**Air-powered bench crimper for vial caps**

**Who and why**
- Pharmacies and small laboratories seal batches of 50 to 500 vials. Hand pliers tire the user and give uneven seals.
- They need a foot-worked bench press that leaves both hands free for the vials.

**What it seals**
- Aluminium crimp caps, 20.4 mm across and 7.5 mm deep.
- ISO 8362-1 vials 6R and 8R: body 22 mm, flange 20 x 3.6 mm, neck 16.5 mm at most.
- Other vials from 25 to 170 mm tall. Changing to another body diameter must not need realignment.

**Performance**
- At least 400 N on the cap at the lowest supply pressure.
- Keeps pace with 30 vials a minute.
- Glass below the flange carries 60 N at most, even if the height is set 3 mm too low.
- Tightness adjustable in steps of 0.2 mm or finer.
- A new vial height is set in under a minute. The setting neither drops nor drifts when released.
- A finger caught by moving parts meets 50 N at most.

**Site**
- Compressed air, 0.4 to 0.8 MPa, through 8 mm tube. Loaded parts bear the full 0.8 MPa.
- Bench space 300 x 300 mm, hoses and pedal apart.
- No taller than 700 mm at any setting, to stand in a clean-air cabinet.
- At most 13 kg with accessories, so that one person can carry it.
- 5 to 40 °C; wiped with 70% ethanol.

**Business**
- 500 machines a year.
- Works cost at most €900. Processes and suppliers are open.

# The design

**Where the thrust goes**

I start with force. The cap needs 400 N at 0.4 MPa, but the parts must survive 0.8 MPa. I want a cylinder whose rod passes out at both ends, so that an adjustable stop can sit on top within reach. With a 50 mm bore and a 20 mm rod the area is π/4 × (50² − 20²) = 1,649 mm². That gives 660 N at 0.4 MPa and 1,319 N at 0.8 MPa. A 40 mm bore with the same rod gives 377 N, too little even before any spring takes its share.

The obvious press stands the vial on a rigid table and pushes down on it. The glass then carries the thrust, against a limit of 60 N. With the crimping axis 84 mm in front of two 25 mm columns, the moment is 1,319 × 84 = 111 N m. Over 300 mm of free column that moves the head sideways by ML²/2EI, about 0.6 mm.

So I close the loop inside the head. A plunger presses the cap down onto jaws that have closed under it. The jaws hang in a nose ring, the ring in a sleeve, the sleeve in a head plate, and the plate on two guide rods. Stop washers on the rods land on steps in a guide block, which is bolted under the same plate as the cylinder. The columns carry only weight and the table springs.

**One rod, two strokes**

The head must rise clear for loading and the jaws must close only after it has come down. A second cylinder would do that, with another valve and more cost. Two sets of springs do it with one rod. The ram pushes the plunger's end, and a head spring between plunger and sleeve carries the head down 25 mm with its jaws open. The washers land, the ram goes on, and the plunger moves 9 mm inside the head.

The head spring must beat the return springs, or the jaws close in mid-air. It has 2.5 mm wire, is 22 mm outside and is 36 mm long as fitted. I estimate 85 N there and about 155 N at the end of the crimp. The two return springs rise from about 15 N lifted to 54 N landed.

The ram only bears on the plunger and cannot pull it. The return springs alone lift the head, so a finger between head and guide block meets only them.

**Four jaws without pins**

The lips must shut to 17.6 mm, outside the 16.5 mm neck, and open past a 20.4 mm cap. A one-piece collet would be cheap. But a finger 40 mm long and only 2 mm thick, bent 3 mm, sees 1.5 × 200,000 × 2 × 3 / 40² = 1,100 MPa at every vial. Separate jaws avoid that. Each has a bead that rocks 10° on a ledge in the nose ring, which opens the lips to about 23.4 mm across their corners.

A cone on the plunger spreads the jaws' heels. After 4.5 mm of travel a cylindrical land reaches them and holds the lips shut, because the cap's load tries to swing them open. At full stroke 6 mm remains between plunger and lips, so the 7.5 mm cap is curled over the last 1.5 mm. A rubber garter ring draws the heels in again.

A nut on the upper rod thread ends the stroke through an acetal buffer. At 1.5 mm a turn, 0.2 mm is 48°. A lock nut holds it. The ram's rim lands on the head plate at 9 mm, so the nut can only shorten the stroke. An aluminium tube, screwed to the cylinder, stands round the buffer and reaches 5 mm past it when it is raised. The 1.5 mm between them keeps fingers out.

**A table that gives way**

The nest stands on a platform with four springs and 5 mm of travel. The springs push with about 22 N at rest and 50 N at the bottom. Two 12 mm pins guide it in bronze bushes 20 mm long. The acetal nest has a 29.9 mm plug in a 30 mm register, so another nest comes up centred.

**Height and reach**

I could raise the table instead of the head. With its screw underneath, that needs 145 mm of travel, a 170 mm vial, about 360 mm from jaws to raised rod end, and over 40 mm of base and table: about 720 mm, over the limit. So the head moves, and its cylinder rises beside the handwheel. Wheel radius 50, half the cylinder 31 and a 3 mm gap give the 84 mm reach.

The carriage has 40 mm of bush length on each column. A load 84 mm out jams such a slide only if friction exceeds 40 / (2 × 84) = 0.24, and PTFE-lined bushes run near 0.1.

The screw is 16 mm with 5 mm lead, about 6°, against 11° of friction in an acetal-lined nut, so it holds itself. A 10 mm lead is also about 11° and might run back. A knob presses a brass pad on one column against creep. Pins in the columns stop the carriage with the raised jaws about 2 mm above the nest.

**Air**

The pedal sends pilot air to a 5/2 valve beside the cylinder. Each exhaust has a 1.6 mm orifice. Choked air leaves at roughly 200 m/s, so 200 × 2.0 mm² × 0.8 / 1,649 mm² gives about 0.2 m/s at the rod.

**Making 500 a year for €900**

Castings would need a tool for each of several plate-like parts. At this volume and cost I mill them from 6061 plate, and the buffer's tube with them. Aluminium also settles the mass: the 260 x 250 x 12 mm base weighs 2.0 kg, and in steel it would weigh 5.9 kg and take the machine past 13 kg. Milled parts need round inside corners, and seats that must align are cut in one set-up.

Columns and guide rods are chromed shaft used as sold; the running clearance is in the bought bushes, so they need no grinding. Ram, sleeve, limit nut and platform pins are turned. Plunger, nose ring and jaws are 420 stainless, turned, hardened and ground. One turned ring gives four jaws, so I grind 500 rings and not 2,000 loose pieces. Cylinder, valves, filter, fittings, handwheel, lead screw and bearings are bought.

**Putting it together**

The base gets its feet, platform and columns. Flange and rods go on the head plate, the rods pass up through the guide block, and springs and stop washers follow. The jaws are laid round the plunger with their garter ring, pushed into the sleeve and closed in by the nose ring; head spring, washer and clip go on above. The carriage takes the cylinder plate, cylinder, ram, guide block, head, buffer tube and limit nut, then slides onto the columns. Bridge and handwheel close the frame. With a mandrel in the jaws I centre the platform, tighten its pin screws and fit the nest. Valve, filter and hoses come last.

**Against the brief**

These verdicts judge the model that follows, which still lacks the jaw gate called for below. That gate holds up its release.

- Caps, 6R and 8R vials: they fit, with 21 mm jaws round the 20.4 mm cap, 17.6 mm lips round the 16.5 mm neck and a 22.5 mm nest round the 22 mm body. Whether the seals are even has to be tested.
- Cap force: to be tested. By calculation it is about 660 − 155 = 505 N at 0.4 MPa and the tightest setting, before friction in the seals and at the jaws' heels.
- Full pressure: met for a single load. Each M5 rod screw sees 660 / 14.2 = 46 MPa, where even class 8.8 yields at 640, and the head plate about 50 MPa beside its thread, against 240 for 6061-T6. Fatigue at that thread has to be worked out before release. The bought valves are rated at 8 bar, so they have no margin above the supply limit.
- Glass: met only for a slow push. With the 9 mm stroke and the height set 3 mm low, the vial sinks 4.5 mm, 1.5 mm of it from the crimp itself, which makes 22 + 28 × 4.5 / 5 = 47 N. The plunger's knock at 0.2 m/s comes on top and has to be measured; if the total passes 60 N, the exhaust orifices must be smaller. Beyond 9.5 mm, at the same height error, the platform would bottom and the glass could take the thrust. So the ram lands on the head plate at 9 mm, however high the limit nut is set; whether that crimps tightly enough has to be tested.
- Vial height: met, about 15 to 190 mm.
- Change of body diameter: met, with 0.1 mm play in the register.
- 30 a minute: to be tested with users. The rod needs 34 / 200 = 0.17 s each way.
- Tightness steps: met.
- Height setting: the time is to be tested; 145 mm is 29 turns. The hold is met, as the screw locks itself and the knob stops creep.
- Finger force: missed. On the return, between head and guide block, it is under 40 N. Between buffer and cylinder a finger would meet the full thrust, but the tube keeps it out. On the downstroke a finger under the jaws can still meet that thrust. This needs a guard before sale: a gate round the jaws that passes pilot air only when shut. How it follows the head's height, opens for each vial and works its valve has to be worked out, and whether it still allows 30 vials a minute has to be tested.
- Air supply: met, with a push-in inlet for 8 mm tube.
- Bench space: met, 270 x 250 mm with the filter and its screws.
- Height: met, 595 mm with carriage and rod fully up.
- Mass: met, 11.7 kg of 13 with pedal and hoses, which leaves 1.3 kg for the gate.
- Ethanol and temperature: to be tested. Alcohol can crack a polycarbonate filter bowl until it bursts under pressure, so the filter has a metal bowl, a little heavier and dearer. It hides the water, so it is drained at each day's end. The other parts are still to be tested.
- Cost: not costed; quotes and assembly time, gate included, must be added up before release. Milled plate, shaft as sold, bought air parts and jaws made as one ring serve it.

Two more weaknesses stay open, and a third is covered. In the lowest 23 mm of height a pedal stroke lands the jaws on the nest, and in the lowest 18 mm the platform bottoms and the columns take the thrust. The stop pins must sit 25 mm higher, which still reaches a 25 mm vial. In the top 25 mm the cylinder passes 2.5 mm from the crank handle, and in the top 69 mm the buffer's tube passes 12.5 mm from it, so there the wheel must be turned by its rim, itself only 3 mm from the cylinder. A smaller wheel or a longer reach must give the hand room. The guide bushes are only 12 mm long: 0.04 mm of play lets the lips wander about 0.4 mm before the head lands, which the open jaws' 1.5 mm clearance absorbs.

design.py (build123d, millimetres) builds the pieces and their assembly, and ends with product, the parts list, where each made piece names the folder of its shop programs. Its other words: bodies: what moves as one, the first standing still; joins: how the copies of a body hold; joints: a tree, each at 0 in the pose drawn; stops: copies that meet at the end of a range; couples: gears, screws, belts and cables; followers: pushed along until they touch; springs: their two ends; order: each copy with the way it comes from, and how far; show: about six seconds of the product at work; beside: lies by the product; bends: pressed aside as the other moves; in_place: wound, tied or threaded where it sits; yearly: how many are made in a year; spec: the ratings, loads, sizes and flows of such a product; harnesses: wires and cables with their ends, holds and runs, cut to length. Part 1 of 2:

FILE: design.py
"""Pedal-operated air press that crimps 20 mm caps on vials."""
import math
from math import cos, pi, radians, sin, sqrt, tan

from build123d import *


# Threads (diameter, pitch) and screws
PITCH = {4: 0.7, 5: 0.8, 6: 1, 8: 1.25, 10: 1.5}
CLEARANCE = {4: 4.5, 5: 5.5, 8: 9}
COUNTERBORE = {4: 8, 5: 10, 8: 14}
CAP_HEAD = {3: (5.5, 2.5), 4: (7, 3), 5: (8.5, 4), 8: (13, 6)}  # ISO 4762: head, key
G14, G18 = (13.16, 1.337), (9.73, 0.907)  # ISO 228 pipe threads
ROD_THREAD, HEAD_THREAD, NOSE_THREAD = (16, 1.5), (30, 1.5), (44, 1)
FOOT_TAP, COLUMN_TAP, PLATE_TAP, NUT_TAP = (5, 8), (8, 17), (8, 16), (5, 12)  # thread and depth
UNIT_TAP, BLOCK_TAP, GUIDE_TAP, FLANGE_TAP, PIN_TAP = (4, 10.5), (5, 12), (5, 12), (4, 8), (5, 12)
RUN = 0.04  # running clearance: off a turned shaft; with linear shaft h6, used as sold, it is in the bought bush
PRESS, LEAD_IN = 0.05, 0.6  # oversize of a bush, and the chamfer at its seat
DOWEL_D, DOWEL_L, DOWEL_IN, DOWEL_SLIP = 5, 16, 10, 5.02  # pressed into H7, free in F7

# Frame: the columns stand on x = 0
REACH = 84  # from the columns to the crimping axis
FOOT_D, FOOT_H, FOOT_SEAT, FOOT_GRID = 30, 20, 5.5, (216, 204)
BASE_L, BASE_W, BASE_T, BASE_R, BASE_X = 260, 250, 12, 28, 70
LABEL_L, LABEL_W, LABEL_T, LABEL_AT = 100, 60, 0.3, (33, -94)
COLUMN_D, COLUMN_L, COLUMN_Y, SOCKET = 25, 377, 40, 2
HEIGHT_RANGE, STOP_ANGLE = 200, 135  # the carriage comes down onto a pin in the back of each column
BRIDGE_L, BRIDGE_W, BRIDGE_T, BRIDGE_R = 56, 114, 16, 15
SCREW_D, LEAD, JOURNAL_D, SCREW_L, TRACK_Z, DRIVE_L, FLAT = 16, 5, 12, COLUMN_L, 3, 36.5, 1
BEARING_D, BEARING_T, BEARING_RELIEF, BRIDGE_SEAT = 28, 8, 24, 13  # bearings 6001, one for each way of thrust
CLIP_SLOT, CLIP_EDGE = 1.3, 2.3  # groove for a circlip DIN 472 28 x 1.2

# Handwheel
WHEEL_D, WHEEL_H, RIM_H, RIM_BORE, BOSS_D, BOSS_H = 100, 31, 15, 76, 36, 6
HUB_D, HUB_L, HUB_OUT, SET_SCREW_Z = 20, 25.5, 9.5, 5
HANDLE_D, HANDLE_L, HANDLE_R, HANDLE_ANGLE, HANDLE_PIN = 21, 49, 40, 60, 40
INSERT_D, INSERT_L, INSERT_BOSS_D = 10, 15.5, 17.6

# Carriage
CARRIAGE_L, CARRIAGE_W, CARRIAGE_T, CORNER_R = 60, 116, 40, 5
PLATE_L, PLATE_T, PLATE_GRID = 152, 15, (38, 40)
BUSH_D, BUSH_L = 28, 20
NUT_D, NUT_BORE, NUT_L, NUT_FLANGE_T, NUT_PCD = 28, 28.5, 40, 10, 38  # flange nut
PAD_D, PAD_L, LOCK_STUD = 4.8, 5, 16  # height lock
BLOCK_L, BLOCK_W, BLOCK_H = 64, 86, 48
BLOCK_GRID, BLOCK_DOWEL_X, CARRIAGE_DOWEL = (50, 73), 26.5, (22, 49)
GUIDE_BUSH_D, GUIDE_BUSH_L, SPRING_BORE, STOP_BORE, STOP_DEPTH, STOP_POCKET = 10, 12, 12.5, 15.5, 19, (16, 12)

# Cylinder
CYL_SIDE, CYL_L, CYL_GRID, CYL_BOSS_D, CYL_BOSS_H, CYL_PORT_Y, CYL_PORT_Z = 62, 83, 48, 38, 4, -40, (11, 72)
BORE, ROD_D, ROD_STUD, ROD_L, ROD_TAIL = 50, 20, 18, 141, 61  # bore and lower stud
ROD_FLATS, RAM_FLATS = (17, 8), (36, 12)  # for spanners: across and long
LIFT, CRIMP = 25, 9  # the stroke before and after the head lands
LIMIT_D, LIMIT_L, LIMIT_AF, LIMIT_HEX, LIMIT_BORE, LIMIT_TAP = 35, 49, 30, 12, 21, 20
BUFFER_T, BUFFER_BORE = 6, 25
SPIGOT_D, SPIGOT_L = BUFFER_BORE + 0.08, 5  # knurled, inside the buffer
GUARD_D, GUARD_H, GUARD_FLANGE_T = 42, CYL_BOSS_H + CRIMP + LIFT + 5, 5  # reaches 5 mm past the raised buffer

# Head
GUIDE_D, GUIDE_Y, GUIDE_SOCKET, STOP_D, STOP_T = 8, 34, 3, 15, 2
HEAD_PLATE_L, HEAD_PLATE_W, HEAD_PLATE_T, HEAD_PLATE_R = 52, 88, 10, 8
FLANGE_SIDE, FLANGE_T, FLANGE_GRID = 50, 12, 38
RAM_D, RAM_L, RAM_BORE = 40, 62, 42
RAM_GAP, RAM_TAP, RECESS_D, RECESS_L = 9, 21, 27, 32  # the ram's rim closes the gap and ends the longest crimp, before the platform can bottom
SLEEVE_D, SLEEVE_L, NOSE_T, NOSE_SPIGOT, NOSE_BORE = 48, 38, 4, 7, 36.5
RIM_D, RIM_L = 42.5, 4.5  # the nose ring's hard rim, round the jaws' beads and centred in the sleeve
SPANNER_D, SPANNER_DEPTH, SPANNER_R = 3, 2.5, 41 / 2  # pin spanner holes under the nose ring
HOOK_D, HOOK_DEPTH, HOOK_Z = 6, 3, 33  # hole for a pin spanner DIN 1810 B 45-50 in the sleeve's back
CHAMBER_D, BEAD_ROOM, WEB_T, SHANK_BUSH_D, SHANK_BUSH_L, SPRING_SEAT_D = 36, 12, 16, 14, 15, 23
LIP_D, LIP_H, LIP_LAND, MOUTH_D, CAP_D = 17.6, 2.5, 0.7, 20, 21  # shut jaws, for a plain crimp 20 cap on an ISO 8362-1 neck
PLUNGER_D, PLUNGER_BODY, WAIST_D, WAIST_Z, CONE_Z, CONE_L = CAP_D - RUN, 30.5, 15.8, 12, 21, 4
SHANK_D, PLUNGER_TAIL, E_CLIP, SEAT_WASHER = 12, 3.5, (9, 18.5, 1.1), (24, 13, 2.5)  # DIN 6799 9 over ISO 7089 M12
JAW_D, JAW_TIP_D, JAW_KNEE_Z, JAW_H, JAW_SWING, KERF = 35.5, 25, 10, 39.5, 10, 0.4
BEAD_D, BEAD_H, PIVOT_Z, HEEL_D, HEEL_Z, SIDE_RELIEF, RELIEF_Z = 39.5, 4, 23, 34, 38, 2.1, 24
PIVOT_R = NOSE_BORE / 2 * cos(radians(45))  # a jaw rocks about the line through the two ends of its ledge
GARTER_Z, GARTER_SEAT_D, GARTER_GROOVE, GARTER_BORE, GARTER_CORD = 33, 29, 4, 26, 3

# Platform
PLATFORM_SIDE, PLATFORM_T, NEST_T, PLATFORM_R, PLATFORM_GRID, YIELD = 90, 8, 10, 15, 60, 5
NEST_D, NEST_DEPTH, NEST_LEAD = 22.5, 8, 0.6  # ISO 8362-1 vials 6R and 8R, body 22; other vials take a nest of their own
REGISTER_D, REGISTER_H, REGISTER_PLAY = 30, 3, 0.1  # centres the nest in the platform
PIN_D, PIN_X, PIN_HEAD_D, PIN_HEAD_H, PIN_KEY, PIN_BUSH_D, PIN_BUSH_L = 12, 30, 15, 3, 4, 16, 20
SEAT_D, SEAT_GRID, SEAT_IN_BASE, SEAT_IN_PLATFORM = 12, 40, 5, 4  # spring seats

# Air circuit
HOSE_D, HOSE_BORE, FITTING_H, COLLAR_D, COLLAR_L = 8, 5, 17, 10.5, 10
VALVE_L, VALVE_W, VALVE_H, VALVE_X, PILOT_L, OUTLET_X, EXHAUST_X, VALVE_HOLE = 54, 22, 36, 25, 19, 9.5, 18, (10, -11)
VALVE_END, CAP_SCREWS = 6, [(13.5, 7.2), (-13.5, -7.2)]
ORIFICE_D = 1.6  # in each exhaust, it holds the rod to 0.2 m/s
TEE_DROP, TEE_ARM, BOWL_THREAD = 27, 22, (30, 1.5)
FILTER_SIDE, FILTER_H, FILTER_Y, FILTER_PORT_Z, FILTER_HOLE = 36, 35, -34, 26, (12, 15)
PEDAL_L, PEDAL_W, PEDAL_H, HOOD_L, PEDAL_PIVOT, PEDAL_SWING, PEDAL_PORT = 130, 72, 42, 52, (58, 0, 32), 10, (12, 16)
PEDAL_SPRING_X, PEDAL_FLOOR = 84, 4
COIL_AT, COIL_R = (10, -255), (88, 78)

# Heights above the bench
BASE_TOP = FOOT_H + BASE_T
BRIDGE_Z = BASE_TOP + COLUMN_L - 2 * SOCKET
HUB_Z = BRIDGE_Z + BRIDGE_T + 0.5
CARRIAGE_Z = 211
PLATE_Z = CARRIAGE_Z + CARRIAGE_T
CYL_Z = PLATE_Z + PLATE_T
BLOCK_Z = PLATE_Z - BLOCK_H
STOP_Z = PLATE_Z - STOP_DEPTH
HEAD_Z = BLOCK_Z - 55
FLANGE_Z = HEAD_Z + HEAD_PLATE_T
RAM_Z = FLANGE_Z + RAM_GAP
SLEEVE_Z = HEAD_Z - SLEEVE_L
JAW_Z = SLEEVE_Z + NOSE_SPIGOT - PIVOT_Z
PLUNGER_Z = FLANGE_Z - WEB_T - PLUNGER_BODY
LIMIT_Z = CYL_Z + CYL_L + CYL_BOSS_H + CRIMP + BUFFER_T
PLATFORM_Z = BASE_TOP + YIELD
NEST_Z = PLATFORM_Z + PLATFORM_T
NEST_TOP = NEST_Z + NEST_T
FILTER_Z = CARRIAGE_Z - 10
HIGHEST = BRIDGE_Z - CYL_Z
LOWEST = HIGHEST - HEIGHT_RANGE
CLIP_Z = RAM_Z + RECESS_L - PLUNGER_TAIL
HEAD_SPRING_Z = FLANGE_Z - WEB_T + SHANK_BUSH_L
PLUNGER_L = RAM_Z + RECESS_L - PLUNGER_Z
GUIDE_L = STOP_Z - FLANGE_Z + GUIDE_SOCKET
PIN_L = PIN_BUSH_L + YIELD
HEAD_SPRING = (22, 2.5, CLIP_Z - SEAT_WASHER[2] - HEAD_SPRING_Z)  # outside, wire, fitted length
RETURN_SPRING = (12, 1, STOP_Z - BLOCK_Z - GUIDE_BUSH_L)
PLATFORM_SPRING = (11, 0.9, SEAT_IN_BASE + YIELD + SEAT_IN_PLATFORM)


def grid(dx, dy, x=0):
    return [(x + i * dx / 2, j * dy / 2) for i in (-1, 1) for j in (-1, 1)]


def ahead(points):
    """Places round the crimping axis, counted from the columns."""
    return [(REACH + x, y) for x, y in points]


# Places in plan
PLATE_X = (PLATE_L - CARRIAGE_L) / 2
FEET = grid(*FOOT_GRID, BASE_X)
COLUMNS = [(0, -COLUMN_Y), (0, COLUMN_Y)]
PINS = [(-PIN_X, 0), (PIN_X, 0)]  # these, down to FLANGE_SCREWS, count from the crimping axis
SEATS = grid(SEAT_GRID, SEAT_GRID)
NEST_SCREWS = grid(PLATFORM_GRID, PLATFORM_GRID)
GUIDES = [(0, -GUIDE_Y), (0, GUIDE_Y)]
BLOCK_SCREWS = grid(*BLOCK_GRID)
BLOCK_DOWELS = [(-BLOCK_DOWEL_X, 0), (BLOCK_DOWEL_X, 0)]
FLANGE_SCREWS = grid(FLANGE_GRID, FLANGE_GRID)
CARRIAGE_DOWELS = [(s * CARRIAGE_DOWEL[0], s * CARRIAGE_DOWEL[1]) for s in (-1, 1)]
PLATE_SCREWS = grid(*PLATE_GRID)
NUT_SCREWS = grid(NUT_PCD / sqrt(2), NUT_PCD / sqrt(2))
CYL_SCREWS = grid(CYL_GRID, CYL_GRID, REACH)
GUARD_SCREWS = [(CYL_GRID / 2, s * CYL_GRID / 2) for s in (-1, 1)]  # from the crimping axis, on the side away from the handwheel
VALVE_SCREWS = [(VALVE_X + s * VALVE_HOLE[0], -CARRIAGE_W / 2, PLATE_T / 2 - 2) for s in (-1, 1)]
FILTER_SCREWS = [(-CARRIAGE_L / 2, FILTER_Y + s * FILTER_HOLE[0], FILTER_Z + FILTER_HOLE[1] - CARRIAGE_Z) for s in (-1, 1)]
SPANNER_HOLES = [(s * SPANNER_R, 0, -NOSE_T) for s in (-1, 1)]
LOCK_HOLE = (-CARRIAGE_L / 2, COLUMN_Y, PLATE_T / 2)
HOOK_HOLE = (-SLEEVE_D / 2, 0, HOOK_Z)
SLEEVE_LOCK_HOLE = (-HEAD_PLATE_L / 2, 0, HEAD_PLATE_T / 2)
STOP_PIN_HOLE = (COLUMN_D / 2, 0, CARRIAGE_Z + LOWEST - DOWEL_D / 2 - (BASE_TOP - SOCKET))

UP, DOWN = (Align.CENTER, Align.CENTER, Align.MIN), (Align.CENTER, Align.CENTER, Align.MAX)
UNDER, FRONT, REAR, LEFT, RIGHT = Rot(180, 0, 0), Rot(0, 90, 0), Rot(0, -90, 0), Rot(90, 0, 0), Rot(-90, 0, 0)


# ---- Features
def at(points, z, facing=Rot()):
    return [Pos(x, y, z) * facing for x, y in points]


def slab(length, width, radius, height, x=0):
    with BuildSketch() as outline:
        with Locations((x, 0)):
            RectangleRounded(length, width, radius)
    extrude(outline.sketch, height)


def turned(section, mode=Mode.ADD):
    """Revolves a section of (diameter, z) corners about z."""
    with BuildSketch(Plane.XZ) as half:
        Polygon([(d / 2, z) for d, z in section], align=None)
    revolve(half.sketch, Axis.Z, mode=mode)


def groove(d, z0, z1):
    turned([(d, z0), (2 * d, z0), (2 * d, z1), (d, z1)], Mode.SUBTRACT)


def hexagon(across_flats, z, height, mode=Mode.ADD):
    with BuildSketch(Plane.XY.offset(z)) as outline:
        RegularPolygon(across_flats / 2, 6, major_radius=False)
    extrude(outline.sketch, height, mode=mode)


def holes(places, d, depth=None):
    with Locations(*places):
        Hole(d / 2, depth)


def pointed(places, d, depth):
    """Blind holes that end in the drill's point."""
    holes(places, d, depth)
    with Locations(*[place * Pos(0, 0, -depth) for place in places]):
        Cone(0, d / 2, 0.3 * d, align=DOWN, mode=Mode.SUBTRACT)


def tapped(places, m, depth):
    holes(places, m, depth)
    holes(places, m - PITCH[m], depth + 2 * PITCH[m])


def counterbored(places, m):
    holes(places, CLEARANCE[m])
    holes(places, COUNTERBORE[m], m + 0.5)


def led_in(places, d):
    """Seats for bushes, chamfered at the mouth."""
    with Locations(*places):
        CounterSinkHole(d / 2, d / 2 + LEAD_IN, counter_sink_angle=90)


def flats(size, z):
    across, length = size
    with Locations((0, -across, z), (0, across, z)):
        Box(2 * across, across, length, align=UP, mode=Mode.SUBTRACT)


def stud(size, z, length):
    """Section of an outside thread on a shoulder: relief, crest and chamfer."""
    d, pitch = size
    root = d - 1.4 * pitch
    return [(root, z), (root, z + 2 * pitch), (d, z + 2 * pitch), (d, z + length - 0.7 * pitch), (root, z + length)]


def barrel(d, z0, z1, edge=0.5):
    """Section of a diameter chamfered at both ends."""
    return [(d - 2 * edge, z0), (d, z0 + edge), (d, z1 - edge), (d - 2 * edge, z1)]


# ---- Frame
def make_base():
    with BuildPart() as base:
        slab(BASE_L, BASE_W, BASE_R, BASE_T, BASE_X)
        holes(at(COLUMNS, BASE_T), COLUMN_D, SOCKET)
        holes(COLUMNS, CLEARANCE[8])
        holes([(0, 0, BASE_T)], BEARING_D, BEARING_T)
        holes([(0, 0)], BEARING_RELIEF)
        holes(at(ahead(SEATS), BASE_T), SEAT_D, SEAT_IN_BASE)
        led_in(at(ahead(PINS), BASE_T), PIN_BUSH_D)
        tapped(FEET, *FOOT_TAP)
    return base.part


def make_label():
    with BuildPart() as label:
        Box(LABEL_L, LABEL_W, LABEL_T, align=UP)
    return label.part


def make_column():
    with BuildPart() as column:
        Cylinder(COLUMN_D / 2, COLUMN_L, align=UP)
        chamfer(column.edges().filter_by(GeomType.CIRCLE), 0.5)
        tapped([(0, 0, 0), (0, 0, COLUMN_L)], *COLUMN_TAP)
        pointed([Pos(STOP_PIN_HOLE) * FRONT], DOWEL_D, DOWEL_IN + 0.5)
    return column.part


def make_bridge():
    with BuildPart() as bridge:
        slab(BRIDGE_L, BRIDGE_W, BRIDGE_R, BRIDGE_T)
        holes(COLUMNS, COLUMN_D, SOCKET)
        counterbored(at(COLUMNS, BRIDGE_T), 8)
        holes([(0, 0, BRIDGE_T)], BEARING_D, BRIDGE_SEAT)
        holes([(0, 0)], SCREW_D + 1)
        with Locations((0, 0, BRIDGE_T - CLIP_EDGE)):
            Cylinder(INTERNAL_CIRCLIP_GROOVE / 2, CLIP_SLOT, align=DOWN, mode=Mode.SUBTRACT)
    return bridge.part


# ---- Handwheel
POCKET_R, POCKET_W, POCKET_ARC, POCKET_DEPTH = 39, 5, 30, 8
HANDLE_OUT = [(16, 0), (HANDLE_D - 1, 18), (HANDLE_D, HANDLE_L - 1.5), (HANDLE_D - 3, HANDLE_L)]
HANDLE_BORE, HANDLE_GRIP = 8.2, HANDLE_PIN - 0.4


def make_handwheel():
    rim_z, floor = WHEEL_H - RIM_H, HUB_L - HUB_OUT
    with BuildPart() as wheel:
        turned([(HUB_D, 0), (BOSS_D - 0.5, 0), (BOSS_D, BOSS_H), (RIM_BORE - 6, rim_z), (WHEEL_D - 0.6, rim_z), (WHEEL_D, WHEEL_H - 1),
                (WHEEL_D - 2, WHEEL_H), (RIM_BORE - 4, WHEEL_H), (RIM_BORE - 8, WHEEL_H - 7), (BOSS_D - 4, floor), (HUB_D, floor)])
        with BuildSketch(Plane.XY.offset(rim_z)):  # pockets between the ribs under the rim
            for angle in range(45, 360, 45):
                with BuildLine(mode=Mode.PRIVATE):
                    arc = CenterArc((0, 0), POCKET_R, angle - POCKET_ARC / 2, POCKET_ARC)
                SlotArc(arc, POCKET_W)
        extrude(amount=POCKET_DEPTH, taper=3, mode=Mode.SUBTRACT)
        with Locations((HANDLE_R, 0, rim_z)):
            Cone(INSERT_BOSS_D / 2 + 0.5, INSERT_BOSS_D / 2, RIM_H, align=UP)
            Hole(INSERT_D / 2)
    return wheel.part


def make_hub():
    with BuildPart() as hub:
        Cylinder(HUB_D / 2, HUB_L, align=UP)
        Hole(JOURNAL_D / 2)
        holes([Pos(HUB_D / 2, 0, SET_SCREW_Z) * FRONT], 5, HUB_D / 2)
    return hub.part


def make_handle_insert():
    with BuildPart() as insert:
        Cylinder(INSERT_D / 2, INSERT_L, align=UP)
        Hole(6 / 2)
    return insert.part


def make_handle():
    with BuildPart() as handle:
        turned([(0, 0), *HANDLE_OUT, (0, HANDLE_L)])
        Hole(HANDLE_BORE / 2)
        holes([(0, 0, HANDLE_L)], COUNTERBORE[8], HANDLE_L - HANDLE_GRIP)
    return handle.part


# ---- Carriage
def make_carriage():
    with BuildPart() as carriage:
        slab(CARRIAGE_L, CARRIAGE_W, CORNER_R, CARRIAGE_T)
        led_in(at(COLUMNS, CARRIAGE_T) + at(COLUMNS, 0, UNDER), BUSH_D)
        holes(at(CARRIAGE_DOWELS, CARRIAGE_T), DOWEL_D, DOWEL_IN + 1)
        holes([(0, 0)], NUT_BORE)
        tapped(NUT_SCREWS, *NUT_TAP)
        tapped(at(PLATE_SCREWS, CARRIAGE_T), *PLATE_TAP)
        tapped([Pos(p) * REAR for p in FILTER_SCREWS], *UNIT_TAP)
    return carriage.part


def make_cylinder_plate():
    with BuildPart() as plate:
        slab(PLATE_L, CARRIAGE_W, CORNER_R, PLATE_T, PLATE_X)
        holes(COLUMNS, COLUMN_D + 1)
        holes([(0, 0)], NUT_BORE)
        holes([(REACH, 0)], CYL_BOSS_D)
        holes([(REACH, 0)], RAM_BORE, PLATE_T - CYL_BOSS_H - 1)
        counterbored(at(PLATE_SCREWS, PLATE_T), 8)
        counterbored(CYL_SCREWS, 8)
        counterbored(at(ahead(BLOCK_SCREWS), PLATE_T), 5)
        holes(ahead(GUIDES), *STOP_POCKET)
        holes(CARRIAGE_DOWELS + ahead(BLOCK_DOWELS), DOWEL_SLIP, DOWEL_L - DOWEL_IN + 1)
        tapped([Pos(p) * LEFT for p in VALVE_SCREWS], *UNIT_TAP)
        holes([Pos(LOCK_HOLE) * REAR], 6, CARRIAGE_L / 2)
    return plate.part


def make_lock_pad():
    with BuildPart() as pad:
        Cylinder(PAD_D / 2, PAD_L, align=UP)
    return pad.part


def make_guide_block():
    """Each guide rod's bore holds a bush, a return spring, and the step that its stop washer lands on."""
    with BuildPart() as block:
        slab(BLOCK_L, BLOCK_W, CORNER_R, BLOCK_H)
        Hole(RAM_BORE / 2)
        led_in(at(GUIDES, 0, UNDER), GUIDE_BUSH_D)
        holes(at(GUIDES, BLOCK_H), SPRING_BORE, BLOCK_H - GUIDE_BUSH_L)
        holes(at(GUIDES, BLOCK_H), STOP_BORE, STOP_DEPTH)
        holes(at(BLOCK_DOWELS, BLOCK_H), DOWEL_D, DOWEL_IN + 1)
        tapped(at(BLOCK_SCREWS, BLOCK_H), *BLOCK_TAP)
    return block.part


def make_guide_rod():
    with BuildPart() as rod:
        Cylinder(GUIDE_D / 2, GUIDE_L, align=UP)
        chamfer(rod.edges().filter_by(GeomType.CIRCLE), 0.3)
        tapped([(0, 0, 0), (0, 0, GUIDE_L)], *GUIDE_TAP)
    return rod.part


LIMIT_CROWN = [(LIMIT_AF - 1, LIMIT_L), (LIMIT_D + 2, LIMIT_L - 2)]


def make_limit_nut():
    with BuildPart() as nut:
        Cylinder(LIMIT_D / 2, LIMIT_L - LIMIT_HEX, align=UP)
        hexagon(LIMIT_AF, LIMIT_L, -LIMIT_HEX)
        turned([*LIMIT_CROWN, (LIMIT_D + 2, LIMIT_L)], Mode.SUBTRACT)
        Cylinder(SPIGOT_D / 2, SPIGOT_L, align=DOWN)
        Hole(ROD_THREAD[0] / 2)
        Hole(LIMIT_BORE / 2, LIMIT_L - LIMIT_TAP)
    return nut.part


def make_buffer():
    return make_ring(LIMIT_D, BUFFER_BORE, BUFFER_T)


def make_buffer_guard():
    """A tube, centred on the cylinder's boss, that keeps fingers out from under the buffer."""
    with BuildPart() as guard:
        slab(CYL_SIDE / 2, CYL_SIDE, CORNER_R, GUARD_FLANGE_T, CYL_SIDE / 4)
        Cylinder(GUARD_D / 2, GUARD_H, align=UP)
        Hole(CYL_BOSS_D / 2)
        holes(GUARD_SCREWS, CLEARANCE[8])
    return guard.part


# ---- Head
SLEEVE_TOP = SLEEVE_L + HEAD_PLATE_T
SLEEVE_OUT = [*barrel(SLEEVE_D, 0, SLEEVE_L, 0.3), *stud(HEAD_THREAD, SLEEVE_L, HEAD_PLATE_T)]
SLEEVE_IN = [(NOSE_THREAD[0] - NOSE_THREAD[1], 0), (NOSE_THREAD[0] - NOSE_THREAD[1], NOSE_SPIGOT + 1.5), (RIM_D, NOSE_SPIGOT + 2),
             (RIM_D, BEAD_ROOM), (CHAMBER_D, BEAD_ROOM), (CHAMBER_D, SLEEVE_TOP - WEB_T)]
SPRING_SEAT = [(SPRING_SEAT_D, SLEEVE_TOP), (SPRING_SEAT_D, HEAD_SPRING_Z - SLEEVE_Z), (SHANK_BUSH_D + 2 * LEAD_IN, HEAD_SPRING_Z - SLEEVE_Z),
               (SHANK_BUSH_D, HEAD_SPRING_Z - SLEEVE_Z - LEAD_IN)]
NOSE_TOP = NOSE_SPIGOT + RIM_L
NOSE_OUT = [*barrel(SLEEVE_D, -NOSE_T, 0, 0.3), *stud(NOSE_THREAD, 0, NOSE_SPIGOT), (RIM_D - RUN, NOSE_SPIGOT), (RIM_D - RUN, NOSE_TOP)]
PLUNGER_CAM = [(PLUNGER_D - 1, 0), (PLUNGER_D, 0.5), (PLUNGER_D, WAIST_Z), (WAIST_D, WAIST_Z + CONE_L), (WAIST_D, CONE_Z),
               (PLUNGER_D, CONE_Z + CONE_L), (PLUNGER_D, PLUNGER_BODY)]
PLUNGER_SHANK = [(SHANK_D - RUN, PLUNGER_BODY), *barrel(SHANK_D - RUN, 0, PLUNGER_L)[2:]]
SHANK_RELIEF = (SHANK_D - 0.6, PLUNGER_BODY, PLUNGER_BODY + 2)
CLIP_GROOVE = (E_CLIP[0], CLIP_Z - PLUNGER_Z - 0.05, CLIP_Z - PLUNGER_Z + E_CLIP[2])
JAW_OUT = [(JAW_TIP_D, 0), (JAW_D - 2 * (PIVOT_Z - JAW_KNEE_Z) * tan(radians(JAW_SWING)), JAW_KNEE_Z), (JAW_D, PIVOT_Z),  # upright when open
           (BEAD_D - RUN - 0.6, PIVOT_Z), (BEAD_D - RUN, PIVOT_Z + 0.3), (BEAD_D - RUN, PIVOT_Z + BEAD_H - 0.6),  # bead
           (HEEL_D, PIVOT_Z + BEAD_H), (HEEL_D, JAW_H)]
JAW_IN = [(CAP_D + 3, JAW_H), (CAP_D, HEEL_Z), (CAP_D, HEEL_Z - 1.5),  # heel
          (CAP_D + 3, HEEL_Z - 5), (CAP_D + 3, HEEL_Z - 9),  # relief
          (CAP_D, PIVOT_Z), (CAP_D, LIP_H + 1.2), (CAP_D - 1.4, LIP_H + 0.3), (LIP_D, LIP_H),  # cap pocket and curling slope
          (LIP_D, LIP_H - LIP_LAND), (MOUTH_D, 0)]  # lip and lead-in
JAW_SIDE = [(KERF / 2, 0), (KERF / 2, RELIEF_Z), (SIDE_RELIEF, RELIEF_Z), (SIDE_RELIEF, JAW_H)]


def make_head_plate():
    with BuildPart() as plate:
        slab(HEAD_PLATE_L, HEAD_PLATE_W, HEAD_PLATE_R, HEAD_PLATE_T)
        Hole(HEAD_THREAD[0] / 2)
        holes(GUIDES, CLEARANCE[5])
        holes(at(GUIDES, HEAD_PLATE_T), GUIDE_D, GUIDE_SOCKET)
        counterbored(FLANGE_SCREWS, 4)
        holes([Pos(SLEEVE_LOCK_HOLE) * REAR], 5, HEAD_PLATE_L / 2)
    return plate.part


def make_flange():
    with BuildPart() as flange:
        slab(FLANGE_SIDE, FLANGE_SIDE, CORNER_R, FLANGE_T)
        Hole(RAM_BORE / 2)
        tapped(FLANGE_SCREWS, *FLANGE_TAP)
    return flange.part


def make_sleeve():
    with BuildPart() as sleeve:
        turned([*SLEEVE_OUT, *SPRING_SEAT, (SHANK_BUSH_D, SLEEVE_TOP - WEB_T), *SLEEVE_IN[::-1]])
        Hole(NOSE_THREAD[0] / 2, NOSE_SPIGOT + 0.5)
        pointed([Pos(HOOK_HOLE) * REAR], HOOK_D, HOOK_DEPTH)
    return sleeve.part


def make_nose_ring():
    with BuildPart() as ring:
        turned([(NOSE_BORE, -NOSE_T), *NOSE_OUT, (NOSE_BORE, NOSE_TOP)])
        holes([(0, 0, NOSE_TOP)], BEAD_D, RIM_L)
        pointed([Pos(p) * UNDER for p in SPANNER_HOLES], SPANNER_D, SPANNER_DEPTH)
    return ring.part


def make_ram():
    """The floor of its recess bears on the plunger's end: it can push the head down, but neither pulls nor steers it."""
    with BuildPart() as ram:
        turned([(0, 0), *barrel(RAM_D, 0, RAM_L), (0, RAM_L)])
        Hole(RECESS_D / 2, RECESS_L)
        holes([(0, 0, RAM_L)], ROD_THREAD[0], RAM_TAP)
        holes([(0, 0, RAM_L)], ROD_THREAD[0] - ROD_THREAD[1], RAM_TAP + 3)
        flats(RAM_FLATS, RAM_L - RAM_FLATS[1])
    return ram.part


def make_plunger():
    with BuildPart() as plunger:
        turned([(0, 0), *PLUNGER_CAM, *PLUNGER_SHANK, (0, PLUNGER_L)])
        groove(*SHANK_RELIEF)
        groove(*CLIP_GROOVE)
    return plunger.part


def make_jaw():
    """A quarter of a ring, as it stands when shut. At the bead it lies between the plunger and the nose ring's rim.
    Its sides are cut back above the ledge by so much that the open heels all but meet and space the jaws evenly."""
    with BuildPart() as jaw:
        turned(JAW_OUT + JAW_IN)
        groove(GARTER_SEAT_D, GARTER_Z - GARTER_GROOVE / 2, GARTER_Z + GARTER_GROOVE / 2)
        for side in (Plane.XZ, Plane.YZ):
            with BuildSketch(side):
                Polygon(*JAW_SIDE, (BEAD_D, JAW_H), (BEAD_D, 0), align=None)
            extrude(amount=BEAD_D, both=True, mode=Mode.INTERSECT)
    return jaw.part


def make_ring(outside, bore, length):
    """Bushes, washers, bearing rings, and the room that a coil spring takes."""
    with BuildPart() as ring:
        Cylinder(outside / 2, length, align=UP)
        Hole(bore / 2)
    return ring.part


def make_spring(outside, wire, length):
    return make_ring(outside, outside - 2 * wire, length)


# ---- Platform
def make_platform():
    with BuildPart() as platform:
        slab(PLATFORM_SIDE, PLATFORM_SIDE, PLATFORM_R, PLATFORM_T)
        chamfer(platform.edges().group_by(Axis.Z)[-1], 0.3)
        Hole(REGISTER_D / 2)
        holes(NEST_SCREWS, 5)
        counterbored(at(PINS, PLATFORM_T), 5)
        holes(SEATS, SEAT_D, SEAT_IN_PLATFORM)
    return platform.part


def make_nest():
    with BuildPart() as nest:
        slab(PLATFORM_SIDE, PLATFORM_SIDE, PLATFORM_R, NEST_T)
        Cylinder((REGISTER_D - REGISTER_PLAY) / 2, REGISTER_H, align=DOWN)
        counterbored(at(NEST_SCREWS, NEST_T), 5)
        floor = NEST_T - NEST_DEPTH
        turned([(0, floor), (NEST_D, floor), (NEST_D, NEST_T - NEST_LEAD), (NEST_D + 2 * NEST_LEAD, NEST_T), (0, NEST_T)], Mode.SUBTRACT)
    return nest.part


PIN_OUT = [(PIN_HEAD_D, -PIN_HEAD_H), (PIN_HEAD_D, 0), (PIN_D - RUN, 0), *barrel(PIN_D - RUN, 0, PIN_L, 0.3)[2:]]
PIN_RELIEF = (PIN_D - 0.6, 0, 2)


def make_platform_pin():
    with BuildPart() as pin:
        turned([(0, -PIN_HEAD_H), *PIN_OUT, (0, PIN_L)])
        groove(*PIN_RELIEF)
        tapped([(0, 0, PIN_L)], *PIN_TAP)
        hexagon(PIN_KEY, -PIN_HEAD_H, PIN_HEAD_H, Mode.SUBTRACT)
        holes([(0, 0, -PIN_HEAD_H)], PIN_KEY + 0.1, PIN_HEAD_H + 2)
    return pin.part


# ---- Bought parts
def make_cap_screw(m, length):
    head, key = CAP_HEAD[m]
    with BuildPart() as screw:
        turned([(0, -length), (m - 1, -length), (m, 0.5 - length), (m, 0), (head, 0), (head, 0.9 * m), (0.9 * head, m), (0, m)])
        hexagon(key, m, -0.55 * m, Mode.SUBTRACT)
    return screw.part


def make_button_screw(length):
    with BuildPart() as screw:
        turned([(0, -length), (4, -length), (5, 0.5 - length), (5, 0), (9.5, 0), (9.5, 0.4), (8.6, 1.1), (6.6, 2.1), (3.8, 2.75), (0, 2.75)])
        hexagon(3, 2.75, -1.6, Mode.SUBTRACT)
    return screw.part


def make_dowel():
    with BuildPart() as dowel:
        turned([(0, 0), *barrel(DOWEL_D + 0.01, 0, DOWEL_L, 0.4), (0, DOWEL_L)])
    return dowel.part


def make_e_clip():
    bore, outside, thickness = E_CLIP
    with BuildPart() as clip:
        add(make_ring(outside, bore, thickness))
        Box(outside, 0.85 * bore, thickness, align=(Align.MIN, Align.CENTER, Align.MIN), mode=Mode.SUBTRACT)
    return clip.part


def make_garter_ring():
    """Stretched 13 % round the open jaws and 26 % round the shut ones, it draws their heels in."""
    with BuildPart() as ring:
        Torus((GARTER_BORE + GARTER_CORD) / 2, GARTER_CORD / 2)
    return ring.part


def make_sleeve_screw():
    with BuildPart() as screw:
        turned([(0, 0), (2.4, 0), (2.4, 1.2), *barrel(5, 1.2, 10), (0, 10)])
        hexagon(2.5, 10, -3, Mode.SUBTRACT)
    return screw.part


def make_set_screw():
    with BuildPart() as screw:
        turned([(0, -5), *barrel(5, -5, 0), (0, 0)])
        hexagon(2.5, 0, -2, Mode.SUBTRACT)
    return screw.part


def make_handle_screw():
    with BuildPart() as screw:
        turned([(0, -11), (6, -11), (6, 0), (8, 0), (8, HANDLE_PIN), (13, HANDLE_PIN), (13, HANDLE_PIN + 5.5), (0, HANDLE_PIN + 5.5)])
        hexagon(4, HANDLE_PIN + 5.5, -3.3, Mode.SUBTRACT)
    return screw.part


def make_lock_nut():
    with BuildPart() as nut:
        hexagon(24, 0, 8)
        turned([(ROD_THREAD[0], 0), (23.5, 0), (28, 1.3), (28, 6.7), (23.5, 8), (ROD_THREAD[0], 8)], Mode.INTERSECT)
    return nut.part


def make_lock_knob():
    with BuildPart() as knob:
        with BuildSketch(Plane.XY.offset(10)) as star:
            Circle(16)
            with PolarLocations(18, 7):
                Circle(4.8, mode=Mode.SUBTRACT)
            fillet(star.vertices(), 2)
        extrude(amount=11)
        Cylinder(6, 10, align=UP)
        Cylinder(3, LOCK_STUD, align=DOWN)
    return knob.part


INTERNAL_CIRCLIP_T = 1.2  # ring thickness
INTERNAL_CIRCLIP_LUG = 4.8  # height of the lugs, across the ring
INTERNAL_CIRCLIP_B = 2.9  # ring's width opposite the gap
INTERNAL_CIRCLIP_HOLE = 2  # plier holes
INTERNAL_CIRCLIP_GROOVE = 29.4  # groove diameter
INTERNAL_CIRCLIP_GAP = 5.4  # gap between the lugs, fitted


def make_internal_circlip_ring():
    outer = INTERNAL_CIRCLIP_GROOVE / 2  # it presses on the groove's floor
    reach, across = outer - INTERNAL_CIRCLIP_LUG + INTERNAL_CIRCLIP_HOLE, INTERNAL_CIRCLIP_GAP / 2 + INTERNAL_CIRCLIP_HOLE  # a plier hole from the middle of the ring, and of the gap
    turn = math.asin(across / reach)
    with BuildPart() as ring:
        with BuildSketch() as flat:
            Circle(outer + INTERNAL_CIRCLIP_B)
            with Locations((0, -0.2 * INTERNAL_CIRCLIP_B)):
                Circle(outer - 0.8 * INTERNAL_CIRCLIP_B, mode=Mode.SUBTRACT)  # off centre: the ring thins towards its lugs
            with Locations(Location((0, 0, 0), (0, 0, math.degrees(turn)))):
                with Locations((-INTERNAL_CIRCLIP_GAP / 4, -outer)):
                    Rectangle(2 * INTERNAL_CIRCLIP_HOLE + INTERNAL_CIRCLIP_GAP / 2, 2 * INTERNAL_CIRCLIP_LUG)
            mirror(about=Plane.YZ)
            Circle(outer, mode=Mode.INTERSECT)
            Rectangle(INTERNAL_CIRCLIP_GAP, 2 * outer, align=(Align.CENTER, Align.MAX), mode=Mode.SUBTRACT)
            fillet(flat.vertices(), 0.2 * INTERNAL_CIRCLIP_B)
            with Locations(*[(side * across, -reach * math.cos(turn)) for side in (-1, 1)]):
                Circle(INTERNAL_CIRCLIP_HOLE / 2, mode=Mode.SUBTRACT)  # for the pliers
        extrude(amount=INTERNAL_CIRCLIP_T)
    return ring.part


def make_foot():
    with BuildPart() as foot:
        Cone(FOOT_D / 2 - 3, FOOT_D / 2, FOOT_H, align=DOWN)
        fillet(foot.edges().sort_by(Axis.Z)[0], 2)
        Hole(5.3 / 2)
        holes([(0, 0, -FOOT_H)], 11, FOOT_H - FOOT_SEAT + 1)
    return foot.part


def round_thread(radius):
    with BuildPart() as track:
        with BuildSketch(Plane.XZ):
            with Locations((SCREW_D / 2 + 0.4, 0)):
                Circle(radius)
        with BuildLine():
            Helix(LEAD, LEAD, SCREW_D / 2)
        sweep(is_frenet=True)
    return Rot(0, 0, 90) * track.part


def make_lead_screw():
    """Bought with its ends machined to order."""
    tight, free = JOURNAL_D + 0.01, JOURNAL_D - 0.02
    with BuildPart() as screw:
        turned([(0, -BEARING_T), (tight, -BEARING_T), (tight, 0), *barrel(SCREW_D, 0, SCREW_L), (tight, SCREW_L), (tight, SCREW_L + BEARING_T),
                (free, SCREW_L + BEARING_T), *barrel(free, 0, SCREW_L + DRIVE_L)[2:], (0, SCREW_L + DRIVE_L)])
        with Locations((JOURNAL_D - FLAT, 0, SCREW_L + DRIVE_L)):
            Box(JOURNAL_D, JOURNAL_D, HUB_L - 2, align=DOWN, mode=Mode.SUBTRACT)
        with Locations(*[(0, 0, z) for z in range(TRACK_Z, int(SCREW_L) - LEAD - 2, LEAD)]):
            add(round_thread(1.8), mode=Mode.SUBTRACT, clean=False)
    return screw.part


def make_lead_nut():
    """Its acetal thread slides dry on the screw: with 6 degrees of lead against 11 or more of friction, no load turns it back."""
    with BuildPart() as nut:
        Cylinder(24, NUT_FLANGE_T, align=DOWN)
        Box(48, 40, NUT_FLANGE_T, align=DOWN, mode=Mode.INTERSECT)
        holes([*NUT_SCREWS, (-NUT_PCD / 2, 0), (NUT_PCD / 2, 0)], CLEARANCE[5])
        Cylinder(NUT_D / 2, NUT_L, align=UP)
        Hole(SCREW_D / 2 + 0.2)
        start = (BASE_TOP + TRACK_Z - CARRIAGE_Z) % LEAD
        with Locations(*[Location((0, 0, z), (0, 0, HANDLE_ANGLE)) for z in range(start, NUT_L - 2 * LEAD, LEAD)]):
            add(round_thread(1.65), clean=False)
    return nut.part


def make_cylinder_body():
    half, cover = CYL_SIDE / 2, 14
    with BuildPart() as body:
        with BuildSketch() as section:
            Rectangle(CYL_SIDE, CYL_SIDE)
            chamfer(section.vertices(), 3)
            Polygon((-18, 0), (-18, -33), (-11, CYL_PORT_Y), (11, CYL_PORT_Y), (18, -33), (18, 0), align=None)  # port rib
            with Locations((-20, -half), (20, -half)):
                Rectangle(4, 5, mode=Mode.SUBTRACT)
            with PolarLocations(half, 3, angular_range=270):  # sensor grooves
                Rectangle(2, 12, mode=Mode.SUBTRACT)
                Rectangle(8, 4.5, mode=Mode.SUBTRACT)
        extrude(amount=CYL_L)
        turned([(0, -CYL_BOSS_H), *barrel(CYL_BOSS_D - 0.1, -CYL_BOSS_H, CYL_L + CYL_BOSS_H, 1), (0, CYL_L + CYL_BOSS_H)])
        Hole(ROD_D / 2 + 0.05)
        holes([(0, 0, CYL_L / 2)], BORE, CYL_L / 2 - cover)
        holes(grid(CYL_GRID, CYL_GRID), 6.8)
        holes(grid(CYL_GRID, CYL_GRID) + at(grid(CYL_GRID, CYL_GRID), CYL_L), 8, 16)
        holes([Pos(0, CYL_PORT_Y, z) * LEFT for z in CYL_PORT_Z], G14[0], 10)
        holes([Pos(0, CYL_PORT_Y, z) * LEFT for z in (cover, CYL_L - cover)], 5, 22)
    return body.part


def make_cylinder_rod():
    piston_top = CYL_Z + CYL_L - 14 - LIFT - (RAM_Z + RAM_L)
    with BuildPart() as rod:
        turned([(0, -ROD_STUD), *barrel(ROD_THREAD[0], -ROD_STUD, ROD_L + ROD_TAIL, 1), (0, ROD_L + ROD_TAIL)])
        Cylinder(ROD_D / 2, ROD_L, align=UP)
        flats(ROD_FLATS, 0)
        with Locations((0, 0, piston_top)):
            Cylinder(BORE / 2 - 0.05, 15, align=DOWN)
    return rod.part


CAP_HOLES = [end * Pos(x, y, VALVE_L / 2) for end in (FRONT, REAR) for x, y in CAP_SCREWS]


def make_valve_body():
    with BuildPart() as body:
        Box(VALVE_L, VALVE_W, VALVE_H)
        fillet(body.edges().filter_by(Axis.X), 1)
        holes([Pos(s * VALVE_HOLE[0], 0, VALVE_HOLE[1]) * LEFT for s in (-1, 1)], CLEARANCE[4])
        holes([(-OUTLET_X, 0, VALVE_H / 2), (OUTLET_X, 0, VALVE_H / 2), (0, 0, -VALVE_H / 2)], G14[0], 10)
        holes([(s * EXHAUST_X, 0, -VALVE_H / 2) for s in (-1, 1)], G18[0], 9)
        holes(CAP_HOLES, 3, 7)
    return body.part


def make_valve_cap(length, port=False):
    with BuildPart() as cap:
        slab(VALVE_H, VALVE_W, 2, length)
        with Locations(*at(CAP_SCREWS, length)):
            CounterBoreHole(1.7, 3, 3)
        if port:
            holes([(0, 0, length)], G14[0], 10)
        else:
            Cylinder(9, length + 4, align=UP)  # boss over the spool's return spring
    return cap.part


def make_fitting():
    with BuildPart() as body:
        hexagon(16, 0, 9)
        turned([(0, 0), *barrel(18.6, 0, 9, 1.4), (0, 9)], Mode.INTERSECT)
        turned([(0, -7), *barrel(G14[0], -7, FITTING_H - 4), (0, FITTING_H - 4)])
        hexagon(HOSE_BORE, 0, -7, Mode.SUBTRACT)  # air way, and socket for a key
        holes([(0, 0, FITTING_H)], HOSE_D + 0.2, FITTING_H)
        holes([(0, 0, FITTING_H)], COLLAR_D, COLLAR_L)
    return body.part


def make_collar():
    with BuildPart() as collar:
        turned([(HOSE_D + 0.2, -COLLAR_L), (COLLAR_D, -COLLAR_L), (COLLAR_D, -2.4), *barrel(15, -2.4, 0), (HOSE_D + 0.2, 0)])
    return collar.part


def make_tee_stud():
    with BuildPart() as body:
        hexagon(16, 0, 5)
        Cylinder(G14[0] / 2, 7, align=DOWN)
        Cylinder(5, 14, align=UP)
        Hole(3)
    return body.part


def make_tee_body():
    with BuildPart() as tee:
        turned([(0, 5), (14, 5), (14, 15), (12, 16), (12, TEE_DROP), (0, TEE_DROP)])
        with Locations(Pos(0, 0, TEE_DROP) * FRONT):
            Cylinder(7.5, 2 * (TEE_ARM - 4))
        with Locations(*[Pos(x, 0, TEE_DROP - 9) * LEFT for x in (-10, 10)]):  # fixing eyes
            Cylinder(4.5, 10)
            Hole(1.6)
        Hole(3, TEE_DROP)
        Hole(5, 14)
        mouths = [Pos(x, 0, TEE_DROP) * FRONT for x in (-TEE_ARM, TEE_ARM)]
        holes(mouths, COLLAR_D, COLLAR_L)
        holes(mouths, HOSE_D + 0.2, FITTING_H)
        holes(mouths, HOSE_BORE, TEE_ARM)
    return tee.part


def make_silencer():
    with BuildPart() as silencer:
        hexagon(13, 0, 5)
        turned([(0, -6), (G18[0], -6), (G18[0], 5), (8, 6), (0, 6)])
        holes([(0, 0, -6)], ORIFICE_D, 9)
    return silencer.part


def make_filter_head():
    with BuildPart() as head:
        slab(FILTER_SIDE, FILTER_SIDE, 4, FILTER_H)
        turned([(0, FILTER_H), (34, FILTER_H), (33, FILTER_H + 8), (0, FILTER_H + 8)])
        with Locations((-8, -7, FILTER_H + 8)):  # plug
            Cone(4, 2.5, 13, align=UP)
        holes([Pos(0, s * FILTER_SIDE / 2, FILTER_PORT_Z) * LEFT for s in (-1, 1)], G14[0], 10)
        holes([Pos(0, s * FILTER_HOLE[0], FILTER_HOLE[1]) * FRONT for s in (-1, 1)], CLEARANCE[4])
        Hole(BOWL_THREAD[0] / 2, 9)
        turned([(0, -36), (6, -36), (6, 9), (0, 9)])  # stem inside the bowl
    return head.part


def make_filter_bowl():
    with BuildPart() as bowl:
        Cylinder(16.5, 47, align=DOWN)
        fillet(bowl.edges().sort_by(Axis.Z)[0], 9)
        offset(amount=-2.5, openings=bowl.faces().sort_by(Axis.Z)[-1])
        turned([(26, -2), (BOWL_THREAD[0], -2), (BOWL_THREAD[0], 7), (26, 7)])
        with PolarLocations(16.5, 10):  # grip ribs
            Box(3, 2.5, 11, align=DOWN)
        turned([(0, -56), *barrel(14, -56, -51, 1), (10, -51), (10, -46), (0, -46)])  # drain
    return bowl.part


def make_pedal_housing():
    with BuildPart() as housing:
        with BuildSketch(Plane.XZ):
            Polygon((0, 0), (PEDAL_L, 0), (PEDAL_L, PEDAL_FLOOR), (118, PEDAL_FLOOR), (76, 24), (HOOD_L, PEDAL_H), (0, PEDAL_H), align=None)
        extrude(amount=PEDAL_W / 2, both=True)
        fillet(housing.edges().filter_by(Axis.Y).group_by(Axis.X)[0].sort_by(Axis.Z)[-1], 4)
        with Locations((HOOD_L, 0, PEDAL_FLOOR)):
            Box(PEDAL_L, PEDAL_W - 5, PEDAL_H, align=(Align.MIN, Align.CENTER, Align.MIN), mode=Mode.SUBTRACT)
        with Locations(Pos(PEDAL_PIVOT) * LEFT):
            Cylinder(2, PEDAL_W - 2)
        with Locations((104, 0, 0)):  # stop under the treadle
            Cylinder(4, 27.2, align=UP)
        holes([(123, -18), (123, 18)], 6)
        with Locations(Pos(12, 4 - PEDAL_W / 2, 33) * LEFT):  # the hood's sunk screw
            Cylinder(5, 4, align=UP, mode=Mode.SUBTRACT)
            add(make_cap_screw(4, 8))
        holes([Pos(0, s * PEDAL_PORT[0], PEDAL_PORT[1]) * REAR for s in (-1, 1)], G14[0], 10)
    return housing.part


def make_treadle():
    with BuildPart() as treadle:
        with Locations((33, 0, 7)):
            Box(74, PEDAL_W - 5.6, 12, align=DOWN)
        fillet(treadle.edges().group_by(Axis.Z)[-1], 2)
        with Locations((31, 0, 4)):
            Box(72, PEDAL_W - 11, 12, align=DOWN, mode=Mode.SUBTRACT)
        holes([LEFT], 4.2)
    return treadle.part


def make_tread():
    with BuildPart() as tread:
        slab(66, 62, 3, 3)
        with Locations((0, 0, 3)), GridLocations(5.2, 0, 12, 1):
            Box(1.6, 58, 3, mode=Mode.SUBTRACT)
    return tread.part


# ---- Places of the units
def on_axis(z):
    return Pos(REACH, 0, z)


WHEEL = Location((0, 0, HUB_Z), (0, 0, HANDLE_ANGLE))
HANDLE = WHEEL * Pos(HANDLE_R, 0, HUB_OUT + WHEEL_H - RIM_H + INSERT_L)
PAD = Pos(-COLUMN_D / 2, COLUMN_Y, PLATE_Z + LOCK_HOLE[2]) * REAR
VALVE = Pos(VALVE_X, -(CARRIAGE_W + VALVE_W) / 2, PLATE_Z + VALVE_SCREWS[0][2] - VALVE_HOLE[1])
TEE = VALVE * Pos(0, 0, -VALVE_H / 2) * UNDER
FILTER = Pos(-(CARRIAGE_L + FILTER_SIDE) / 2, FILTER_Y, FILTER_Z)
PEDAL = Location((-8, 178, 0), (0, 0, 11))
PIVOTS = [on_axis(JAW_Z + PIVOT_Z) * Rot(0, 0, angle) * Pos(PIVOT_R, 0, 0) for angle in range(0, 360, 90)]
BEARINGS = [Pos(0, 0, BASE_TOP - BEARING_T), Pos(0, 0, BASE_TOP + SCREW_L)]
COLUMN_FEET = at(COLUMNS, BASE_TOP - SOCKET, Rot(0, 0, STOP_ANGLE))
PORTS = {
    "cylinder low": Pos(REACH, CYL_PORT_Y, CYL_Z + CYL_PORT_Z[0]) * LEFT,
    "cylinder high": Pos(REACH, CYL_PORT_Y, CYL_Z + CYL_PORT_Z[1]) * LEFT,
    "valve A": VALVE * Pos(-OUTLET_X, 0, VALVE_H / 2),
    "valve B": VALVE * Pos(OUTLET_X, 0, VALVE_H / 2),
    "pilot": VALVE * Pos(VALVE_L / 2 + PILOT_L, 0, 0) * FRONT,
    "filter out": FILTER * Pos(0, -FILTER_SIDE / 2, FILTER_PORT_Z) * LEFT,
    "filter in": FILTER * Pos(0, FILTER_SIDE / 2, FILTER_PORT_Z) * RIGHT,
    "pedal in": PEDAL * Pos(0, -PEDAL_PORT[0], PEDAL_PORT[1]) * REAR,
    "pedal out": PEDAL * Pos(0, *PEDAL_PORT) * REAR}
TEE_MOUTHS = {"tee in": TEE * Pos(-TEE_ARM, 0, TEE_DROP) * REAR, "tee out": TEE * Pos(TEE_ARM, 0, TEE_DROP) * FRONT}


def copies(piece, places):
    return [place * piece for place in places]


if __name__ == "__main__":
    m8, m5, m5_short = make_cap_screw(8, 20), make_cap_screw(5, 20), make_cap_screw(5, 12)
    dowel, heavy_washer = make_dowel(), make_ring(STOP_D, 5.3, STOP_T)
    open_jaw = Rot(0, -JAW_SWING, 0) * Pos(-PIVOT_R, 0, -PIVOT_Z) * Rot(0, 0, -45)
    assembly = Compound(children=[
        Pos(0, 0, FOOT_H) * make_base(),  # Base-1
        Pos(*LABEL_AT, BASE_TOP) * make_label(),  # Label-1
        *copies(make_foot(), at(FEET, FOOT_H)),  # Foot
        *copies(make_ring(11, 5.3, 1), at(FEET, FOOT_H - FOOT_SEAT)),  # Foot washer
        *copies(m5_short, at(FEET, FOOT_H - FOOT_SEAT, UNDER)),  # Foot screw
        *copies(make_column(), COLUMN_FEET),  # Column
        *copies(dowel, [foot * Pos(STOP_PIN_HOLE) * FRONT * Pos(0, 0, -DOWEL_IN) for foot in COLUMN_FEET]),  # Stop pin
        Pos(0, 0, BRIDGE_Z) * make_bridge(),  # Bridge-1
        *copies(m8, at(COLUMNS, FOOT_H, UNDER) + at(COLUMNS, BRIDGE_Z + BRIDGE_T - 8.5)),  # Column screw
        *copies(make_ring(BEARING_D, 17.6, BEARING_T), BEARINGS),  # Bearing outer ring
        *copies(make_ring(17.1, JOURNAL_D, BEARING_T), BEARINGS),  # Bearing inner ring
        Pos(0, 0, BRIDGE_Z + BRIDGE_T - CLIP_EDGE - INTERNAL_CIRCLIP_T) * make_internal_circlip_ring(),  # Circlip-1
        Location((0, 0, BASE_TOP), (0, 0, HANDLE_ANGLE)) * make_lead_screw(),  # Lead screw-1
        WHEEL * make_hub(),  # Hub-1
        WHEEL * Pos(JOURNAL_D / 2 - FLAT + 5, 0, SET_SCREW_Z) * FRONT * make_set_screw(),  # Set screw-1
        WHEEL * Pos(0, 0, HUB_OUT) * make_handwheel(),  # Handwheel-1
        HANDLE * Pos(0, 0, -INSERT_L) * make_handle_insert(),  # Handle insert-1

        HANDLE * make_handle(),  # Handle-1
        HANDLE * make_handle_screw(),  # Handle screw-1
        on_axis(PLATFORM_Z) * make_platform(),  # Platform-1
        *copies(make_ring(PIN_BUSH_D + PRESS, PIN_D, PIN_BUSH_L), at(ahead(PINS), BASE_TOP - PIN_BUSH_L)),  # Platform bush
        *copies(make_platform_pin(), at(ahead(PINS), BASE_TOP - PIN_BUSH_L)),  # Platform pin
        *copies(m5_short, at(ahead(PINS), NEST_Z - 5.5)),  # Pin screw
        *copies(make_spring(*PLATFORM_SPRING), at(ahead(SEATS), BASE_TOP - SEAT_IN_BASE)),  # Platform spring
        on_axis(NEST_Z) * make_nest(),  # Nest-1
        *copies(m5_short, at(ahead(NEST_SCREWS), NEST_TOP - 5.5)),  # Nest screw
        Pos(0, 0, CARRIAGE_Z) * make_carriage(),  # Carriage-1
        *copies(make_ring(BUSH_D + PRESS, COLUMN_D + RUN, BUSH_L), at(COLUMNS, CARRIAGE_Z) + at(COLUMNS, PLATE_Z - BUSH_L)),  # Column bush
        Pos(0, 0, CARRIAGE_Z) * make_lead_nut(),  # Lead nut-1
        *copies(m5, at(NUT_SCREWS, CARRIAGE_Z - NUT_FLANGE_T, UNDER)),  # Nut screw
        Pos(0, 0, PLATE_Z) * make_cylinder_plate(),  # Cylinder plate-1
        *copies(m8, at(PLATE_SCREWS, CYL_Z - 8.5)),  # Plate screw
        PAD * make_lock_pad(),  # Lock pad-1
        PAD * Pos(0, 0, PAD_L + LOCK_STUD) * make_lock_knob(),  # Lock knob-1
        *copies(dowel, at(CARRIAGE_DOWELS + ahead(BLOCK_DOWELS), PLATE_Z - DOWEL_IN)),  # Dowel
        on_axis(BLOCK_Z) * make_guide_block(),  # Guide block-1
        *copies(m5, at(ahead(BLOCK_SCREWS), CYL_Z - 5.5)),  # Block screw
